**Background**

Makers of audio equipment, instruments and small appliances need one hand control for volume, tuning and menus. The product is a rotary encoder with a push switch. It is soldered to a circuit board and carries a push-on knob through a panel. We will build 3,000,000 a year. Our trade is small switches and connectors.

**Goals**

- Turn endlessly, with 15 pulses on each of two outputs and 30 felt rests a turn. Both outputs are steady at every rest.
- Output A leads B by at least 4° when turned clockwise.
- Turning torque 5 to 20 mN·m.
- Pressing closes a momentary switch at 3 to 6 N, within 0.3 to 0.7 mm of travel.
- Life: 15,000 cycles of one turn each way, and 20,000 presses.
- Factory cost no more than US$0.30.

**Constraints**

- Knob: 6 mm D-shaft, 4.5 mm over a 10 mm long flat, ending 20 mm above the panel's underside.
- Panel: 1.5 to 3 mm thick, 7.2 mm hole, M7 x 0.75 nut, and a 2 mm locating hole 6 mm from the axis.
- Board: 1.6 mm thick. Three 1.0 mm holes at 2.5 mm pitch, 7.5 mm from the axis (A, ground, B); two more 5 mm apart, 7 mm out on the opposite side; two mounting slots, 1.0 x 2.2 mm, 11.2 mm apart.
- The board offers inputs with pull-ups and ground, but no supply: 5 V, 10 mA.
- Between board and panel: at most 7.5 mm high and 14 x 17 mm overall. At most 2.5 mm projects under the board. Mass at most 6 g.
- Withstand 100 N push or pull on the shaft and 50 N sideways at its tip. Side play there at most 0.4 mm in total.
- Separate conductors at least 0.25 mm apart; 300 V for one minute.
- Indoor use, some dust, 0 to 60 °C. Pins soldered at 260 °C for 5 s.
- Moulds and dies open in a straight line, without slides. Machines place every piece; nothing is adjusted by hand.

## Design

## What the knob does to a 7.5 mm body

Heights are from the board face, and the panel bears at 6.4 mm. The shaft tip is then at 26.4 mm.

The side load governs the metal parts. 50 N at the tip acts 13.25 mm above the bearing's mouth: 50 × 13.25 = 663 N·mm. A push of 100 N must reach the board without crushing the switch. A pull of 100 N must not draw the shaft out.

One life cycle passes 60 rests, so the click mechanism sees 15,000 × 60 = 900,000 lifts.

## Choices that set the layout

| Question | Chosen | Alternative, and why it loses |
|---|---|---|
| Sensing | Sliding contacts | An optical sensor needs a supply, which the board doesn't offer |
| Tracks | Three sectors on one circle | Three concentric tracks, 1.1 mm wide with 0.3 mm gaps, starting at 3.1 mm radius, end at 7.0 mm: the whole 14 mm width, with no wall |
| Press | Shaft slides through the rotor | A rotor that moves 0.5 mm loses the click spring's 0.4 mm preload |
| Click | Flat folded spring | A 1 mm ball on a 2 mm coil spring needs 3 mm; the height limit leaves 7.5 − 4.1 − 1.3 = 2.1 mm |
| Bushing | Zinc, cast in one with the housing | Acetal would see 53 MPa at the thread, close to its yield, and would creep under the nut |
| Shaft | Aluminium | Brass adds about 2.4 g and takes the product to 7.4 g |

The switch lies in the middle of the base, inside the ring of tracks. Above it come wiper, rotor, click spring and housing roof.

## A 6 mm shaft through an M7 thread

The thread's root is about 6.1 mm, so a 6 mm shaft would leave no wall. The shaft steps down to a 3.95 mm journal in a 4.0 mm bore. Its section modulus is 6.05 mm³, which gives 663 / 6.05 = 110 MPa, well under the yield of 6061-T6, about 275 MPa.

The bushing's weakest section is the inner end of the thread: 50 × 18.85 / 17.9 = 53 MPa, easy for die-cast zinc, which yields at about 210 MPa.

About 7.8 mm of journal bears. With 0.05 mm of clearance the tip moves 0.11 mm either way.

A flat C-shaped ring in a groove holds the shaft against the housing's ceiling. Under the 100 N pull the grooved section, hollow for the return spring, carries about 20 MPa.

## Fifteen pulses from one circle

Combs A and B each have five teeth at 24°. A solid common sector fills 116° of the rest. Three wiper arms stand 120° apart, so when one is on a tooth another is on the common sector, and each tooth pattern repeats three times a turn.

The combs are offset by 5°. Rests at 12° then fall 3.5° from the nearest edge, alternately with both outputs closed and both open. I estimate that fits and pressed-arm errors use 2.5° of this.

The arms are split into two tips each. I estimate 0.15 N an arm.

## A click that also holds the rotor down

The rotor has 30 radial ridges with 38° flanks. A ring of 0.10 mm hard stainless strip, folded across its middle, carries two opposite V-shaped noses that drop into the valleys. It presses the rotor onto the rim of the base, which fixes the wiper's height.

With an estimated 0.8 N per nose as it leaves a valley, where the slope is steepest, torque is 2 × 0.8 × tan 38° × 3.85 mm = 4.8 mN·m before friction. I expect about 6.5 greased and 10 dry.

## Half a millimetre of press

A bought 5.5 mm snap dome gives 4 N, but only 0.30 mm of travel, the very least that the brief allows. A loose pad in the shaft's end rests on the dome under a light spring. The shaft first moves 0.20 mm to meet the pad, which also absorbs height tolerances, and then snaps the dome: 0.20 + 0.30 = 0.5 mm in all.

A dome with 0.25 mm of travel would stand open only 0.23 mm from the centre contact's edge, 0.02 mm too near. The higher one stands 0.23 + 0.05 = 0.28 mm away. If it snaps about halfway down, the return spring's 0.7 N takes an estimated 0.7 / 4 × 0.15 = 0.03 mm of this and leaves 0.25 mm.

The centre contact is level with the dome's rim, so the dome is never pressed beyond flat. The shaft's shoulder stays 0.2 mm clear of the bushing.

Two flats, 2.6 mm apart, drive the rotor and slide through it. Their 0.04 mm of play lets the knob turn 1.5° freely.

## Pieces for three million a year

| Piece | Material | Process, and what it asks |
|---|---|---|
| Shaft | Aluminium 6061-T6 | Turned from bar, flats milled, tumbled; flats open to the cutter |
| Bushing | Zinc | Die cast, then threaded and reamed; 0.6 mm walls, draft, thread run-out |
| Frame | Steel DC01, tin plated | Progressive die; one thickness, reliefs beside tabs |
| Base | PBT-GF30 | Moulded round the contacts; leads leave at the parting line |
| Tracks A, B, common | Phosphor bronze, silver plated | One stamped lead frame, cropped after moulding |
| Centre and outer contacts | Brass C260, silver plated | A second lead frame |
| Rotor | Acetal | Moulded; ridges, hole and pegs along the pull |
| Push pad | Acetal | Moulded; parted at its shoulder |
| Wiper | Phosphor bronze, silver plated | Progressive die; arms bent further than they sit |
| Click spring | Stainless 301 | Pressed strip; noses run out through both edges |
| Retaining ring | Stainless 304 | Blanked open, closed in the groove |
| Return spring | Stainless 304 | Coiled, 0.2 mm wire |
| Snap dome | Stainless 301 | Bought |

The cost aim decides three things. Bushing and housing are one casting. Pins and tracks are one strip, with no joints to solder. Four folded tabs of the frame replace screws.

Glass-filled PBT takes the base because acetal melts about 50 °C lower, and the pins are soldered at 260 °C. Tin makes the frame's legs solderable.

## Tip down, then closed from the other side

1. Mould the base round both lead frames, crop them and bend the pins. Lay in the dome and stake three lugs over its rim.
2. Stake the wiper to the rotor.
3. Pass the shaft through the bushing and stand both tip down. Close the ring in its groove, then stake the click spring into the housing.
4. Drop in return spring, pad and rotor, then lower the base onto two dowels.
5. Pass the frame over the bushing and fold its tabs under the base.

Contacts, ridges and journal are greased on the way.

## Against the brief

| Target | Verdict |
|---|---|
| Knob, panel and board fit | Met: the tip is 26.4 − 6.4 = 20 mm above the panel's underside, the lug 1.7 mm wide for its 2 mm hole, the pins 0.8 mm for 1.0 mm; the free legs stand 0.15 mm a side beyond 1.0 mm slots, but wouldn't catch in 1.5 mm ones |
| Size | Met: 12.5 x 14.9 mm of 14 x 17 mm, 6.4 mm high of 7.5 mm, 2.0 mm of 2.5 mm under the board |
| Mass | Met: 5 g of 6 g |
| 15 pulses, 30 rests, endless | Met: 5 teeth × 3 arms = 15; 30 ridges; no stop |
| A leads by 4° | Not shown: the nominal 5° leaves 1°, or 0.06 mm where the arms touch; the errors between arms must be worked out, and the offset raised if they use more |
| Steady at rest | To be tested; about 1° estimated to remain |
| Torque | To be tested; 6.5 mN·m estimated |
| Press | To be tested; 4 N and 0.5 mm at nominal sizes |
| 50 N sideways | Met: 110 MPa in the shaft, 53 MPa in the bushing |
| Side play | Met: 0.22 mm of 0.4 mm at nominal sizes; the clearance may grow from 0.05 to 0.09 mm |
| 100 N pull | To be tested; stresses are low, but the ring is only closed by jaws |
| 100 N push | Not shown: the pad's tip sees 65 MPa, about acetal's yield and above it at 60 °C, so the pad must be of a stronger plastic (a broader tip alone would still bear on the contact's 1.4 mm centre); the resin under the contact's raised centre stops 0.05 mm short of it and must be brought up to it; then to be tested |
| 0.25 mm between conductors | Not shown: under the return spring the open dome stands an estimated 0.28 − 0.03 = 0.25 mm from the centre contact's edge, and its rim lies 1.00 − 0.75 = 0.25 mm above that contact's lead, with resin between and nothing to spare; a lighter return spring and a lower lead must give these gaps room; a dome so high for its width may have to be made to order, and its force, its life and the smallest gap in production are to be tested |
| 300 V | To be tested |
| 5 V, 10 mA and life | To be tested; 2 µm of silver on the tracks is thin, and the click spring works at an estimated 0.8 of its fatigue limit |
| Soldering, temperature, dust | To be tested; the housing is closed but not sealed |
| Tools without slides, machine placing | Met in the shapes: the dome's lugs, the pegs' heads and the frame's tabs are formed at assembly; machine placing to be tested |
| Cost | Not costed; pieces and assembly must be priced against US$0.30 before release |

Two other weaknesses remain. Released within about 1.8° of a crest, the rotor can stay there, as little as 0.7° from an edge, where an output may flicker; sharper crests or noses must narrow this. The legs also yield as they enter the board and spring back by only part of their 0.15 mm; whether they still hold until soldered is to be tested.

design.py (build123d, millimetres) builds the pieces and their assembly, and ends with product, the parts list, where each made piece names the folder of its shop programs. Its other words: bodies: what moves as one, the first standing still; joins: how the copies of a body hold; joints: a tree, each at 0 in the pose drawn; after: joints that move first; holds_by: the pair that keeps a setting, or hand, or load; flexible: thin and springy; stops: copies that meet at the end of a range; springs: their two ends; order: each copy with the way it comes from, and how far; show: about six seconds of the product at work; stands: false if it is held, hung or bolted down; mounted: what a wall, door or bench holds; set: formed after fitting; bends: pressed aside as the other moves; part_of: the larger machine; yearly: how many are made in a year; spec: the ratings, loads, sizes and flows of such a product; turn: leaves its place by turning.

FILE: design.py
"""11 mm rotary encoder with push switch: 15 pulses, 30 detents, 0.5 mm push."""
from math import atan, copysign, cos, degrees, radians, tan

from build123d import *

# Heights are along the shaft, from the face that sits on the circuit board; pins A, C and B leave toward -y.

# Body
body_x, body_y, body_h, corner_r = 11.0, 12.0, 6.4, 0.6
joint_z = 3.2  # housing on base
draft, foot_r, inside_r = 1, 0.3, 0.15
parting_step = 0.1  # the mould's seam along the face with the three pins
dowel_d, dowel_h, lead_in = 1.3, 1.3, 0.2
dowels = [(4.0, 4.5), (-4.0, -4.5)]  # they seat on the flats of six-sided holes, and set the detent to the code without play

# Frame
frame_t, frame_r, frame_play = 0.35, 0.2, 0.1
seat_z, plate_z = body_h - frame_t, body_h - frame_t / 2
side_x = body_x / 2
wall_x = side_x + frame_t / 2
wall_w, tongue_w, leg_w, leg_tip_w, leg_taper = 9.8, 4.6, 2.0, 1.0, 0.8
tongue_z, shoulder_z = 2.75, 1.0  # the raised pad over each leg is lanced and joggled, not embossed
tab_w, tab_l, tab_z = 2.0, 1.3, 0.65  # four tabs folded under the base
slot_pitch, slot_w, leg_snap = 11.2, 1.0, 0.2  # the legs snap under the outer edges of two slots in a 1.6 mm board
crest_x = (slot_pitch + slot_w - frame_t) / 2 + leg_snap
leg_path = [(wall_x, tongue_z), (6.05, 2.2), (6.05, 0.75), (5.3, -0.25), (crest_x, -1.9), (5.5, -3.1)]
plate_corner = 0.6
splay = 4  # the legs pass the housing with the walls spread by this angle
lug_w, lug_h, relief_w, relief_l = 1.7, 0.8, 0.4, 0.7  # keeps the body from turning in the panel
tie_x, tie_w, tie_l = 3.5, 1.0, 0.05  # marks where the strip's carriers are cut off

# Bushing: M7 x 0.75 - 6g (ISO 965) for a 7.2 mm panel hole
thread_d, thread_pitch, bush_l, runout, bush_chamfer = 7.0, 0.75, 7.0, 1.15, 0.5
collar_d, key_w = 8.2, 2.6
key_x = 4.8  # the window stops one thickness short of the frame's bend
bore_d, mouth_d, recess_d, ceiling_z = 4.0, 4.5, 9.8, 5.1
lobe_w, lobe_y = 2.4, 5.4  # room for the detent spring's ears
peg_d, peg_hole_d, peg_head_d, peg_head_h = 0.8, 0.85, 1.5, 0.15  # staked pegs
leaf_grip = 0.3  # the heads stay clear of the detent spring, which keeps its free slope beside the fold

# Shaft: 6 mm D-shaft for push-on knobs, 4.5 mm over the flat
shaft_d, shaft_l, over_flat, flat_l, tip_chamfer, edge_break = 6.0, 20.0, 4.5, 10.0, 0.5, 0.2
neck, shoulder_break = 0.7, 0.1  # the shoulder stays clear of the bushing: the closed switch ends the stroke
tip_z, shaft_shoulder_z = body_h + shaft_l, body_h + bush_l + neck
journal_d, groove_d, groove_w = bore_d - 0.05, 3.0, 0.45
shaft_end_z, drive_z, drive_af, drive_r = 2.4, 4.4, 2.6, 1.0  # two drive flats, and the radius that they run out with
drive_play = 0.04  # 1.5 degrees of free turn
ring_t, ring_w, ring_arc = 0.4, 1.0, 340  # a flat C-washer, closed into the groove on the open ceiling
ring_r, open_ring_r = (groove_d + 0.05) / 2, (journal_d + 0.1) / 2
groove_z = ceiling_z - ring_t

# Rotor: the shaft centres it, and its flange lies on the rim of the well
rotor_d, rotor_z, hub_top, rotor_top = 9.4, 2.5, 3.9, 4.1
ring_room_d, boss_d, gate_flat = 5.5, 1.4, 0.25
detents, ridge_radii, flank, crest_r, valley_z = 30, (3.4, 4.3), 38, 0.1, 4.2

# Detent spring: a ring whose fold lies on the ceiling; its halves balance each other, and two pegs only locate it
leaf_t, leaf_r, leaf_d, leaf_window = 0.1, 1.0, 9.4, (5.6, 6.0, 1.0)
ear_w, ear_x, leaf_peg_r = 2.0, 5.2, 4.5
leaf_free = 6
nose_h, nose_angle, nose_bend_r = 0.4, 40, 4 * leaf_t  # each nose is a V, bent across the ring, that lies along a valley
nose_r, nose_tip_r = sum(ridge_radii) / 2, nose_bend_r + leaf_t
nose_z = valley_z + nose_tip_r * (1 / cos(radians(flank)) - 1)  # seated on both flanks
apex_z = valley_z + nose_r * tan(radians(180 / detents)) * tan(radians(flank))

# Wiper and code tracks: while an arm is on a tooth of comb A or B, another is on the common sector
pulses, arms = 15, 3
cycle, phase = 360 / pulses, 5  # clockwise, A closes so many degrees before B; a detent lies 3.5 degrees from either edge
strip_t, strip_r, track_z = 0.2, 0.6, 1.5
track_radii, bus_radii, bus_from, common_arc = (3.1, 4.2), (4.5, 5.1), -60, 116
teeth = [90 - (cycle + phase) / 2 - k * cycle for k in range(pulses // arms)]  # of comb B; A is its mirror
wiper_t, wiper_r, wiper_slope, wiper_toe = 0.12, 0.3, 18, 0.6
wiper_free = 8  # degrees that the arms are bent further than they sit: 0.4 mm and about 0.15 N each
hub_radii, arm_radii, slit_w = (2.45, 2.9), (3.2, 4.0), 0.2
spoke_arc, slit_from = (-104, -82), -35
wiper_peg_r, wiper_peg_angle = 3.2, sum(spoke_arc) / 2

# Base and switch: the dome's rim lies on the outer contact, and the centre contact's lead dips under it
well_d, pocket_d, dish_d, switch_z, dish_z = 8.7, 5.7, 4.4, 1.0, 0.75
dome_d, dome_t, dome_rise = 5.5, 0.06, 0.3  # a round snap dome, high for its width to stand clear of the centre contact; it closes when it is flat
keeper_r, keeper_w, keeper_t = 2.4, 0.8, 0.2  # three lugs staked over the dome's rim keep it in its pocket
outer_radii, outer_gap, centre_d, dimple_d, lead_w = (dish_d / 2, 3.0), 1.6, 2.8, 1.4, 0.8
dimple_h, jog_y, lead_y = switch_z - dish_z, (3.1, 3.8), 5.0

# Holes left by the mould's pins, which clamp the contacts against the core
support_d, support_r = 0.8, 3.95
code_supports = [*teeth[::2], *(180 - angle for angle in teeth[::2]), -45, -135]
outer_supports, centre_support_y = [0, 180, 270], 1.7

# Push pad: a light spring in the shaft rests it on the dome's crown, where it pivots, and holds the shaft out
take_up = 0.2  # until the shaft's end meets the pad; it takes up the tolerances of the stack
stroke = take_up + dome_rise
pad_d, pad_tip_d, pad_rim, stem_d, stem_l = 2.4, 1.4, 0.4, 1.35, 1.75
pad_z, crown_z = shaft_end_z - take_up, switch_z + dome_rise + dome_t
spring_d, spring_wire, spring_coils, spring_l, spring_free = 1.4, 0.2, 8, 3.0, 3.7  # 0.7 N at rest
socket_d, socket_l = 1.5, stem_l - take_up + spring_l

pin_pitch, code_row = 2.5, -7.5
switch_row = 7.0  # pins D and E stand two pitches apart
pin_w, pin_l, root_w, root_z, root_taper = 0.8, 3.6, 1.4, 0.2, 0.2
bead_w, bead_h, bead_y, bead_end = 0.2, 0.1, 6.2, 0.8  # a bead stiffens each pin, round its bend and down to near its tip
stub_x, stub_l, gusset_l = 4.2, 0.25, 0.5  # where the lead frame's carrier is cropped off A and B

# Middle planes of the bent strips, seen from the side
code_z, outer_z, centre_z = track_z - strip_t / 2, switch_z - strip_t / 2, dish_z - strip_t / 2
code_path = [(body_y / 2, code_z), (code_row, code_z), (code_row, -pin_l)]
outer_path = [(-body_y / 2, outer_z), (switch_row, outer_z), (switch_row, -pin_l)]
centre_path = [(-centre_d, centre_z), (jog_y[0], centre_z), (jog_y[1], outer_z), *outer_path[1:]]
leaf_z, leaf_slope = ceiling_z - leaf_t / 2, degrees(atan((ceiling_z - leaf_t - nose_h - nose_z) / nose_r))
leaf_tip_z = leaf_z - recess_d / 2 * tan(radians(leaf_slope))
leaf_path = [(-recess_d / 2, leaf_tip_z), (0, leaf_z), (recess_d / 2, leaf_tip_z)]
vee_h = nose_h + (nose_bend_r + leaf_t / 2) * (1 / cos(radians(nose_angle)) - 1)
vee_x = vee_h / tan(radians(nose_angle))
nose_path = [(-2 * vee_x, 0), (-vee_x, 0), (0, -vee_h), (vee_x, 0), (2 * vee_x, 0)]
wiper_z, wiper_tan = rotor_z - wiper_t / 2, tan(radians(wiper_slope))
heel_z = track_z + wiper_t / 2 - (wiper_r + wiper_t / 2) * (1 / cos(radians(wiper_slope)) - 1)
wiper_path = [(-well_d / 2, wiper_z), ((heel_z - wiper_z) / wiper_tan, wiper_z), (0, heel_z), (wiper_toe, heel_z + wiper_toe * wiper_tan)]
lug_path = [(relief_l - body_y / 2, plate_z), (-body_y / 2, plate_z), (-body_y / 2, body_h + lug_h)]

FOOT = (Align.CENTER, Align.CENTER, Align.MIN)
HANG = (Align.CENTER, Align.CENTER, Align.MAX)


def strip(path, thickness, radius):
    """Side view of a strip bent along a path."""
    with BuildSketch() as side:
        with BuildLine():
            middle = FilletPolyline(*path, radius=radius + thickness / 2)
        trace(middle.edges(), line_width=thickness)
    return side.sketch


def sector(radii, start, end):
    with BuildSketch() as face:
        with BuildLine():
            inner, outer = (CenterArc((0, 0), r, start, end - start) for r in radii)
            Line(inner @ 0, outer @ 0)
            Line(inner @ 1, outer @ 1)
        make_face()
    return face.sketch


def annulus(radii):
    with BuildSketch() as face:
        Circle(radii[1])
        Circle(radii[0], mode=Mode.SUBTRACT)
    return face.sketch


def collar_plan(play=0):
    with BuildSketch() as plan:
        Circle(collar_d / 2 + play)
        RectangleRounded(2 * (key_x + play), key_w + 2 * play, frame_r)
    return plan.sketch


def staked_peg(grip, staked):
    """A peg that hangs from z = 0 through a strip, with its head or with the length that forms it."""
    with BuildPart() as peg:
        Cylinder(peg_d / 2, grip, align=HANG)
        with Locations((0, 0, -grip)):
            if staked:
                Cylinder(peg_head_d / 2, peg_head_h, align=HANG)
            else:
                Cylinder(peg_d / 2, peg_head_h * (peg_head_d / peg_d) ** 2, align=HANG)
    return peg.part


def make_shaft():
    with BuildPart() as shaft:
        with BuildSketch(Plane.XZ) as half:
            Polygon((0, shaft_end_z), (journal_d / 2, shaft_end_z), (journal_d / 2, shaft_shoulder_z),
                    (shaft_d / 2, shaft_shoulder_z), (shaft_d / 2, tip_z), (0, tip_z), align=None)
            for corner, size in (0, edge_break), (-2, shoulder_break), (-1, tip_chamfer):
                chamfer(half.vertices().filter_by(lambda v: v.X > 0).sort_by(lambda v: v.X + v.Y)[corner], size)
            with Locations((groove_d / 2, groove_z)):
                Rectangle(ring_w, groove_w, align=Align.MIN, mode=Mode.SUBTRACT)
        revolve(axis=Axis.Z)
        with Locations((0, -over_flat + shaft_d / 2, tip_z)):
            Box(shaft_d, shaft_d, flat_l, align=(Align.CENTER, Align.MAX, Align.MAX), mode=Mode.SUBTRACT)
        with BuildSketch(Plane.XZ), GridLocations(drive_af + 2 * drive_r, 0, 2, 1):
            SlotCenterToCenter(2 * drive_z, 2 * drive_r, rotation=90)
        extrude(amount=shaft_d, both=True, mode=Mode.SUBTRACT)
        with Locations((0, 0, shaft_end_z)):
            Cylinder(socket_d / 2, socket_l, align=FOOT, mode=Mode.SUBTRACT)
    return shaft.part


def make_bushing(staked=True):
    with BuildPart() as bushing:
        with BuildSketch(Plane.XY.offset(joint_z)):
            RectangleRounded(body_x, body_y, corner_r)
        extrude(amount=seat_z - joint_z, taper=draft)
        fillet(bushing.edges().group_by(Axis.Z)[-1], frame_r)
        with BuildSketch(Plane.XY.offset(seat_z)):
            add(collar_plan())
        extrude(amount=frame_t)
        with Locations((0, 0, body_h)):
            Cylinder(thread_d / 2, bush_l, align=FOOT)
        chamfer(bushing.edges().sort_by(Axis.Z)[-1], bush_chamfer)
        with BuildSketch(Plane.XY.offset(joint_z)):
            Circle(recess_d / 2)
            SlotOverall(2 * lobe_y, lobe_w, rotation=90)
        extrude(amount=ceiling_z - joint_z, taper=2 * draft, mode=Mode.SUBTRACT)
        with Locations((0, 0, body_h + bush_l)):
            CounterSinkHole(bore_d / 2, mouth_d / 2, bush_l + body_h - ceiling_z, 90)
        with BuildSketch(Plane.XY.offset(joint_z)), Locations(*dowels):
            Circle(dowel_d / 2)
        extrude(amount=-dowel_h, taper=draft)
        chamfer(bushing.edges().group_by(Axis.Z)[0], lead_in)
        peg = staked_peg(leaf_grip, staked)
        with Locations((0, 0, ceiling_z)), GridLocations(0, 2 * leaf_peg_r, 1, 2):
            add(peg)
    return bushing.part


def plate_plan():
    """The frame's top plate between its two bends."""
    half_x, half_y = side_x - frame_r, body_y / 2
    with BuildSketch() as plan:
        Rectangle(2 * half_x, body_y)
        chamfer(plan.vertices(), plate_corner)
        with GridLocations(2 * tie_x, body_y, 2, 2):
            Rectangle(tie_w, 2 * tie_l)
        with Locations((0, -half_y)):
            Rectangle(lug_w + 2 * relief_w, 2 * relief_l, mode=Mode.SUBTRACT)
        add(collar_plan(frame_play), mode=Mode.SUBTRACT)
    return plan.sketch


def frame_paths(folded=True):
    """Wall with tab, and wall with leg. Until the frame is clinched its walls are spread and its tabs straight."""
    fold_z, corner_gain = tab_z - frame_t / 2, (2 - radians(90)) * (frame_r + frame_t / 2)
    tab = [(wall_x, fold_z), (wall_x - tab_l, fold_z)] if folded else [(wall_x, fold_z - tab_l + corner_gain)]
    corner, spread = Vector(wall_x, plate_z), 0 if folded else splay
    return [[(key_x, plate_z), tuple(corner)[:2], *(tuple(corner + (Vector(p) - corner).rotate(Axis.Z, spread))[:2] for p in path)]
            for path in (tab, leg_path)]


def wall_outline():
    """Tongue and leg, seen from the side of the body."""
    end_z = leg_path[-1][1] - frame_t / 2
    half = [(tongue_w / 2, body_h), (tongue_w / 2, shoulder_z), (leg_w / 2, shoulder_z), (leg_w / 2, end_z + leg_taper), (leg_tip_w / 2, end_z)]
    with BuildSketch() as outline:
        Polygon(*half[::-1], *[(-y, z) for y, z in half], align=None)
    return outline.sketch


def make_frame(folded=True):
    tab_side, leg_side = (strip(path, frame_t, frame_r) for path in frame_paths(folded))
    with BuildPart() as wall:
        extrude(Plane.XZ * tab_side, wall_w / 2, both=True)
        with Locations((wall_x, 0, tongue_z + frame_t)):
            Box(body_x, tongue_w, body_h, align=HANG, mode=Mode.SUBTRACT)
        with Locations((wall_x, 0, shoulder_z + frame_t)):
            Box(body_x, wall_w - 2 * tab_w, body_h, align=HANG, mode=Mode.SUBTRACT)
    with BuildPart() as leg:
        extrude(Plane.XZ * leg_side, tongue_w / 2, both=True)
        extrude(Plane.YZ * wall_outline(), body_x, dir=(1, 0, 0), mode=Mode.INTERSECT)
    with BuildPart() as frame:
        add([wall.part, leg.part])
        mirror(about=Plane.YZ)
        extrude(Plane.XY.offset(seat_z) * plate_plan(), frame_t, dir=(0, 0, 1))
        extrude(Plane.XY.offset(seat_z) * collar_plan(frame_play), frame_t, dir=(0, 0, 1), mode=Mode.SUBTRACT)
        extrude(Plane.YZ * strip(lug_path, frame_t, frame_r), lug_w / 2, both=True)
    return frame.part


def pin_outline(x):
    """A pin below its bend, seen from the front."""
    with BuildSketch() as outline:
        with Locations((x, root_z)):
            Trapezoid(root_w, root_taper, 35, rotation=180, align=(Align.CENTER, Align.MIN))
            SlotOverall(2 * (pin_l + root_z), pin_w, rotation=90)
        with Locations((0, root_z)):
            Rectangle(body_x, body_h, align=(Align.CENTER, Align.MIN))
    return outline.sketch


def root_plan(x, start, row):
    """The wide part of a pin, from inside the base to beyond its bend."""
    with BuildSketch() as plan:
        with Locations((x, (start + row) / 2)):
            Rectangle(root_w, abs(row - start) + strip_t)
    return plan.sketch


def comb_plan():
    root_x, face_y = pin_pitch + root_w / 2, -body_y / 2
    with BuildSketch() as plan:
        add(root_plan(pin_pitch, -track_radii[0], code_row))
        Circle(bus_radii[0], mode=Mode.SUBTRACT)
        add(sector(bus_radii, bus_from, teeth[0] + cycle / 4))
        add([sector((track_radii[0], bus_radii[0]), a - cycle / 4, a + cycle / 4) for a in teeth])
        Polygon((root_x, face_y - gusset_l), (stub_x, face_y - stub_l), (stub_x, face_y + gusset_l), (root_x, face_y + gusset_l), align=None)
    return plan.sketch


def common_plan():
    with BuildSketch() as plan:
        add(sector(track_radii, -90 - common_arc / 2, -90 + common_arc / 2))
        add(root_plan(0, -sum(track_radii) / 2, code_row))
    return plan.sketch


def centre_plan():
    with BuildSketch() as plan:
        Circle(centre_d / 2)
        add(strip([(0, 0), (0, lead_y), (pin_pitch, lead_y)], lead_w, strip_t))
        add(root_plan(pin_pitch, lead_y - lead_w / 2 + strip_t / 2, switch_row))
    return plan.sketch


def outer_plan():
    with BuildSketch() as plan:
        Circle(outer_radii[1])
        with Locations((root_w / 2 - pin_pitch, 0)):
            Rectangle(lead_w, lead_y, align=(Align.MAX, Align.MIN))
        add(root_plan(-pin_pitch, lead_y - lead_w / 2, switch_row))
        Circle(outer_radii[0], mode=Mode.SUBTRACT)
        Rectangle(outer_gap, body_y, align=(Align.CENTER, Align.MIN), mode=Mode.SUBTRACT)
    return plan.sketch


def bead(x, points, height):
    """A bead's outside or inside, swept along a pin's middle plane; height is that of its foot above this plane."""
    (y, z), *_ = points
    with BuildPart() as swept:
        with BuildLine(Plane.YZ.offset(x)):
            FilletPolyline(*points, radius=strip_r + strip_t / 2) if len(points) > 2 else Line(*points)
        with BuildSketch(Plane.XZ.offset(-y)), Locations((x, z + height)):
            Trapezoid(bead_w + 2 * bead_h, bead_h, 45, align=(Align.CENTER, Align.MIN))
        sweep()
    return swept.part


def terminal(plan, path, x):
    row, z = path[-2]
    bead_path = [(copysign(bead_y, row), z), (row, z), (row, bead_end - pin_l)]
    ridge, groove = bead(x, bead_path, strip_t / 2), bead(x, bead_path, -strip_t / 2)
    with BuildPart() as piece:
        extrude(Plane.YZ * strip(path, strip_t, strip_r), body_x / 2, both=True)
        extrude(plan, body_h, both=True, mode=Mode.INTERSECT)
        extrude(Plane.XZ * pin_outline(x), body_y, both=True, mode=Mode.INTERSECT)
        add(ridge)
        add(groove, mode=Mode.SUBTRACT)
    return piece.part


def make_track_b():
    return terminal(comb_plan(), code_path, pin_pitch)


def make_track_a():
    return make_track_b().mirror(Plane.YZ)


def make_common_track():
    return terminal(common_plan(), code_path, 0)


def make_centre_contact():
    lead = terminal(centre_plan(), centre_path, pin_pitch)
    with BuildPart() as contact:
        add(lead)
        for z, mode in (dish_z, Mode.ADD), (dish_z - strip_t, Mode.SUBTRACT):
            with Locations((0, 0, z)):
                Cone(dimple_d / 2 + dimple_h, dimple_d / 2, dimple_h, align=FOOT, mode=mode)
    return contact.part


def make_outer_contact():
    return terminal(outer_plan(), outer_path, -pin_pitch)


def inserts():
    return [make_track_a(), make_track_b(), make_common_track(), make_centre_contact(), make_outer_contact()]


def base_hollows():
    """The wiper's well, the dome's pocket and the dish round the centre contact."""
    with BuildPart() as hollows:
        for d, floor in (well_d, track_z), (pocket_d, switch_z), (dish_d, dish_z):
            with Locations((0, 0, floor)):
                Cone(d / 2, d / 2 + joint_z * tan(radians(draft)), joint_z, align=FOOT)
        rims = hollows.edges().filter_by(GeomType.CIRCLE)
        fillet(rims.filter_by(lambda e: abs(e.radius - well_d / 2) < 1e-3 or abs(e.radius - dish_d / 2) < 1e-3), inside_r)
    return hollows.part


def base_moulding(staked=True):
    hollows = base_hollows()
    with BuildPart() as base:
        with BuildSketch(Plane.XY.offset(code_z)):
            RectangleRounded(body_x, body_y, corner_r)
        extrude(amount=joint_z - code_z, taper=draft)
        with BuildSketch(Plane.XY.offset(code_z)), Locations((0, parting_step / 2)):
            RectangleRounded(body_x, body_y - parting_step, corner_r)
        extrude(amount=-code_z, taper=draft)
        fillet(base.edges().group_by(Axis.Z)[0], foot_r)
        with BuildSketch(Plane.XZ):  # room for the folded tabs
            with GridLocations(body_x, 0, 2, 1):
                Rectangle(2 * (tab_l + frame_t), 2 * tab_z)
            with Locations((0, tab_z)), GridLocations(body_x, 0, 2, 1):
                RegularPolygon(frame_r, 4)
        extrude(amount=wall_w / 2 + 2 * frame_play, both=True, mode=Mode.SUBTRACT)
        add(hollows, mode=Mode.SUBTRACT)
        with BuildSketch(Plane.XY.offset(joint_z)), Locations(*dowels):
            RegularPolygon(dowel_d / 2, 6, major_radius=False, rotation=30)
        extrude(amount=-dowel_h - lead_in, mode=Mode.SUBTRACT)
        for angles, r, top in (code_supports, support_r, track_z), (outer_supports, sum(outer_radii) / 2, switch_z), ([90], centre_support_y, dish_z):
            with Locations(*[Rot(0, 0, angle) * Pos(r, 0) for angle in angles]):
                Cylinder(support_d / 2, top - strip_t, align=FOOT, mode=Mode.SUBTRACT)
        stud_l, keeper_l = track_radii[0] - pocket_d / 2, pocket_d / 2 - keeper_r
        with Locations((0, 0, track_z)), PolarLocations(track_radii[0], 3, 30):
            if staked:
                Box(stud_l + keeper_l, keeper_w, keeper_t, align=(Align.MAX, Align.CENTER, Align.MAX))
            else:
                Box(stud_l, keeper_w, keeper_t * keeper_l / stud_l, align=(Align.MAX, Align.CENTER, Align.MIN))
    return base.part


def make_base(staked=True):
    moulding, contacts = base_moulding(staked), inserts()
    with BuildPart() as base:
        add(moulding)
        add(contacts, mode=Mode.SUBTRACT)
    return base.part

def make_rotor(staked=True):
    peg = staked_peg(wiper_t, staked)
    with BuildPart() as rotor:
        with Locations((0, 0, joint_z)):
            Cylinder(rotor_d / 2, rotor_top - joint_z, align=FOOT)
        with Locations((rotor_d / 2, 0, joint_z)):  # the gate's stub stays clear of the housing
            Box(2 * gate_flat, rotor_d, rotor_top, align=FOOT, mode=Mode.SUBTRACT)
        with BuildSketch(Plane.XY.offset(rotor_z)):  # the wiper's seat
            Circle(hub_radii[1])
            with PolarLocations(wiper_peg_r, arms, wiper_peg_angle - 90):
                Circle(boss_d / 2)
        extrude(amount=joint_z - rotor_z)
        with Locations((0, 0, hub_top)):
            Cylinder(ring_room_d / 2, body_h, align=FOOT, mode=Mode.SUBTRACT)
        with BuildSketch():
            Circle((journal_d + drive_play) / 2)
            Rectangle(drive_af + drive_play, shaft_d, mode=Mode.INTERSECT)
        extrude(amount=rotor_top, mode=Mode.SUBTRACT)
        chamfer(rotor.faces().filter_by(Plane.XY).sort_by(Axis.Z)[-2].inner_wires()[0].edges(), lead_in)
        with BuildSketch(Plane.YZ.offset(ridge_radii[0])) as section:
            half_w = (apex_z - rotor_top) / tan(radians(flank))
            Polygon((-half_w, rotor_top), (half_w, rotor_top), (0, apex_z), align=None)
            fillet(section.vertices().sort_by(Axis.Y)[-1], crest_r)
        ridge = extrude(amount=ridge_radii[1] - ridge_radii[0], mode=Mode.PRIVATE)
        with PolarLocations(0, detents, 180 / detents):
            add(ridge)
        with Locations((0, 0, rotor_z)), PolarLocations(wiper_peg_r, arms, wiper_peg_angle - 90):
            add(peg)
    return rotor.part


def arm_plan():
    """One forked arm of the wiper; it touches the tracks on the x axis."""
    middle = sum(arm_radii) / 2
    with BuildSketch() as plan:
        add(sector(arm_radii, spoke_arc[1], degrees(atan(wiper_toe / arm_radii[1]))))
        add(sector((middle - slit_w / 2, middle + slit_w / 2), slit_from, cycle), mode=Mode.SUBTRACT)
    return plan.sketch


def hub_plan():
    spoke = sector((hub_radii[0], arm_radii[1]), *spoke_arc)
    with BuildSketch() as plan:
        add(annulus(hub_radii))
        with PolarLocations(0, arms):
            add(spoke)
        with PolarLocations(wiper_peg_r, arms, wiper_peg_angle):
            Circle(peg_hole_d / 2, mode=Mode.SUBTRACT)
    return plan.sketch


def make_wiper():
    with BuildPart() as arm:
        extrude(Plane.YZ * strip(wiper_path, wiper_t, wiper_r), well_d / 2, both=True)
        extrude(arm_plan(), body_h, both=True, mode=Mode.INTERSECT)
    with BuildPart() as wiper:
        extrude(Plane.XY.offset(rotor_z) * hub_plan(), wiper_t, dir=(0, 0, -1))
        with PolarLocations(0, arms):
            add(arm.part)
    return wiper.part


def leaf_plan():
    """A ring with an ear on each side and a nose at front and back; it is narrowest between them."""
    with BuildSketch() as plan:
        Circle(leaf_d / 2)
        SlotOverall(2 * ear_x, ear_w)
        RectangleRounded(*leaf_window, mode=Mode.SUBTRACT)
        with GridLocations(2 * leaf_peg_r, 0, 2, 1):
            Circle(peg_hole_d / 2, mode=Mode.SUBTRACT)
    return plan.sketch


def make_detent_spring():
    nose = extrude(Plane.XZ * strip(nose_path, leaf_t, nose_bend_r), nose_r / 2, both=True)
    halves = [Rot(0, 0, turn) * Pos(0, 0, leaf_z) * Rot(-leaf_slope, 0, 0) for turn in (0, 180)]
    with BuildPart() as spring:
        extrude(Plane.YZ * strip(leaf_path, leaf_t, leaf_r), ear_x, both=True)
        with Locations(*halves), Locations((0, nose_r, 0)):
            Box(4 * vee_x, nose_r, 2 * leaf_t, mode=Mode.SUBTRACT)
            add(nose)
        extrude(leaf_plan(), body_h, both=True, mode=Mode.INTERSECT)
    return spring.part


def make_dome():
    with BuildPart() as dome:
        with BuildSketch(Plane.XZ):
            with BuildLine():
                under, over = (TangentArc((0, z + dome_rise), (dome_d / 2, z), tangent=(1, 0)) for z in (0, dome_t))
                Line(under @ 0, over @ 0)
                Line(under @ 1, over @ 1)
            make_face()
        revolve(axis=Axis.Z)
    return dome.part


def make_push_pad():
    with BuildPart() as pad:
        Cylinder(stem_d / 2, stem_l, align=FOOT)
        chamfer(pad.edges().sort_by(Axis.Z)[-1], shoulder_break)
        Cylinder(pad_d / 2, pad_rim, align=HANG)
        with Locations((0, 0, -pad_rim)):
            Cone(pad_tip_d / 2, pad_d / 2, pad_z - pad_rim - crown_z, align=HANG)
    return pad.part


def make_return_spring():
    with BuildPart() as spring:
        extrude(annulus((spring_d / 2 - spring_wire, spring_d / 2)), spring_l)
    return spring.part


def ring_plan(radius):
    """The washer with this inner radius; its middle line keeps its length."""
    arc = ring_arc * (ring_r + ring_w / 2) / (radius + ring_w / 2)
    return sector((radius, radius + ring_w), -arc / 2, arc / 2)


def make_retaining_ring(radius=ring_r):
    with BuildPart() as ring:
        extrude(ring_plan(radius), ring_t, dir=(0, 0, 1))
    return ring.part


lean = degrees(atan((side_x + frame_t - shaft_d / 2) / (tip_z - tip_chamfer - seat_z + frame_r)))
pose = Pos(0, 0, shaft_d / 2 * cos(radians(lean))) * Rot(0, -90 - lean, 0) * Pos(0, 0, tip_chamfer - tip_z)
turned = pose * Rot(0, 0, -2 * 360 / detents)

if __name__ == "__main__":
    assembly = Compound(children=[
        pose * make_base(),  # Base-1
        pose * make_track_a(),  # Track A-1
        pose * make_track_b(),  # Track B-1
        pose * make_common_track(),  # Common track-1
        pose * make_centre_contact(),  # Centre contact-1
        pose * make_outer_contact(),  # Outer contact-1
        pose * Pos(0, 0, switch_z) * make_dome(),  # Snap dome-1
        pose * make_bushing(),  # Bushing-1
        pose * Rot(0, 0, 90) * make_detent_spring(),  # Detent spring-1
        pose * make_frame(),  # Frame-1
        turned * make_rotor(),  # Rotor-1
        turned * Rot(0, 0, -90) * make_wiper(),  # Wiper-1
        turned * make_shaft(),  # Shaft-1
        turned * Pos(0, 0, groove_z) * make_retaining_ring(),  # Retaining ring-1
        turned * Pos(0, 0, pad_z + stem_l) * make_return_spring(),  # Return spring-1
        turned * Pos(0, 0, pad_z) * make_push_pad(),  # Push pad-1
    ])


def at(x, y, z):
    return tuple((pose * Pos(x, y, z)).position)


up, down = tuple(Plane(pose).z_dir), tuple(-Plane(pose).z_dir)
contacts = ["Centre contact-1", "Outer contact-1", "Common track-1", "Track A-1", "Track B-1"]
click = [{"move": {"push": push, "take-up": min(push, take_up)}, "seconds": 0.25} for push in (take_up, stroke, take_up, 0)]
product = {
    "name": "Rotary encoder with push switch",
    "yearly": 3000000,
    "part_of": "control panel",
    "stands": False,
    "mounted": ["Frame-1", "Bushing-1"],
    "pieces": {
        "Shaft": {"folder": "shaft", "material": "aluminium 6061-T6", "finish": "aluminium"},
        "Bushing": {"folder": "bushing", "material": "zinc", "finish": "zinc", "set": True,
                    "threads": [{"male": True, "d": thread_d, "pitch": thread_pitch, "from": [0, 0, body_h + bush_l], "to": [0, 0, body_h + runout]}]},
        "Frame": {"folder": "frame", "material": "steel DC01", "finish": "tin", "set": True},
        "Base": {"folder": "base", "material": "PBT-GF30", "finish": "#3fa595 plastic", "set": True},
        "Track A": {"folder": "track_a", "material": "phosphor bronze", "finish": "silver", "set": True},
        "Track B": {"folder": "track_b", "material": "phosphor bronze", "finish": "silver", "set": True},
        "Common track": {"folder": "common_track", "material": "phosphor bronze", "finish": "silver", "set": True},
        "Centre contact": {"folder": "centre_contact", "material": "brass C260", "finish": "silver", "set": True},
        "Outer contact": {"folder": "outer_contact", "material": "brass C260", "finish": "silver", "set": True},
        "Snap dome": {"bought": "snap dome 5.5 mm round, 4 N, 0.3 mm travel", "material": "stainless spring steel 301",
                      "finish": "silver", "grams": 0.01, "flexible": True},
        "Push pad": {"folder": "push_pad", "material": "acetal (POM)", "finish": "black plastic"},
        "Return spring": {"folder": "return_spring", "material": "stainless steel 304", "finish": "stainless steel"},
        "Rotor": {"folder": "rotor", "material": "acetal (POM)", "finish": "white plastic", "set": True},
        "Wiper": {"folder": "wiper", "material": "phosphor bronze", "finish": "silver", "flexible": True},
        "Detent spring": {"folder": "detent_spring", "material": "stainless spring steel 301", "finish": "stainless steel", "flexible": True},
        "Retaining ring": {"folder": "retaining_ring", "material": "stainless steel 304", "finish": "stainless steel", "set": True},
    },
    "bodies": {"body": ["Base-1"], "rotor": ["Rotor-1", "Wiper-1"], "shaft": ["Shaft-1", "Retaining ring-1", "Return spring-1"], "pad": ["Push pad-1"]},
    "joins": [*[["Base-1", contact, "overmould"] for contact in contacts],
              ["Rotor-1", "Wiper-1", "stake"], ["Bushing-1", "Detent spring-1", "stake"],
              ["Frame-1", "Base-1", "crimp"]],  # four folded tabs clamp base and housing against the top plate
    "joints": [  # journal, ridges, the rotor's seat, tracks and pad run in grease, which is not drawn
        {"name": "turn", "type": "hinge", "on": "body", "moves": "rotor", "at": at(0, 0, joint_z), "axis": down, "holds_by": ["Detent spring-1", "Rotor-1"]},
        {"name": "push", "type": "slide", "on": "rotor", "moves": "shaft", "at": at(0, 0, joint_z), "axis": down, "range": [0, stroke],
         "after": {"take-up": take_up}},
        {"name": "take-up", "type": "slide", "on": "shaft", "moves": "pad", "at": at(0, 0, joint_z), "axis": up, "range": [0, take_up]}],
    "stops": [{"joint": "push", "at": 0, "between": ["Retaining ring-1", "Bushing-1"]},
              {"joint": "push", "at": stroke, "between": ["Push pad-1", "Centre contact-1"]},  # with the flattened dome between them
              {"joint": "take-up", "at": 0, "between": ["Push pad-1", "Snap dome-1"]},
              {"joint": "take-up", "at": take_up, "between": ["Push pad-1", "Shaft-1"]}],
    "springs": [{"copy": "Return spring-1", "from": ["pad", at(0, 0, pad_z + stem_l)], "to": ["shaft", at(0, 0, shaft_end_z + socket_l)]}],
    "bends": [["Detent spring-1", "Rotor-1"], ["Snap dome-1", "Push pad-1"]],
    "spec": {"volts": 5, "watts": 0.05, "grams": 5, "mates": [["Bushing-1", "M7x0.75"]],
             "work": [{"drive": "push", "by": "finger", "out": "push", "travel": stroke, "newtons": 6}],
             "loads": [{"joint": "push", "newtons": 100}, {"joint": "turn", "newton_metres": 0.02},
                       {"on": "Shaft-1", "newtons": 100, "way": up, "at": at(0, 0, tip_z)},
                       {"on": "Shaft-1", "newtons": 50, "way": (0, 1, 0), "at": at(0, 0, tip_z)}]},
    "order": [  # shaft tip down in a fixture, so that every loose piece lies where it is put
        {"put": ["Bushing-1"]},
        {"put": ["Shaft-1"], "from": up, "travel": 15},
        {"put": ["Retaining ring-1"], "from": down, "travel": 6},
        {"put": ["Detent spring-1"], "from": down, "travel": 6},
        {"put": ["Return spring-1"], "from": down, "travel": 8},
        {"put": ["Push pad-1"], "from": down, "travel": 5},
        {"group": "rotor", "steps": [{"put": ["Rotor-1"]}, {"put": ["Wiper-1"], "from": down, "travel": 2}]},
        {"put": ["@rotor"], "from": down, "travel": 6},
        {"group": "base", "steps": [
            {"put": contacts[:1]},  # D and E lie in the mould as one lead frame, and A, C and B as a second one above it
            *[{"put": [contact], "from": up, "travel": 6} for contact in contacts[1:]],
            {"put": ["Base-1"], "from": up, "travel": 8},
            {"put": ["Snap dome-1"], "from": up, "travel": 5}]},
        {"put": ["@base"], "from": down, "travel": 6},
        {"put": ["Frame-1"], "from": up, "travel": 32}],
    "show": [{"move": {"turn": 180}, "seconds": 2}, *click, {"move": {"turn": 0}, "seconds": 2}, *click],
}
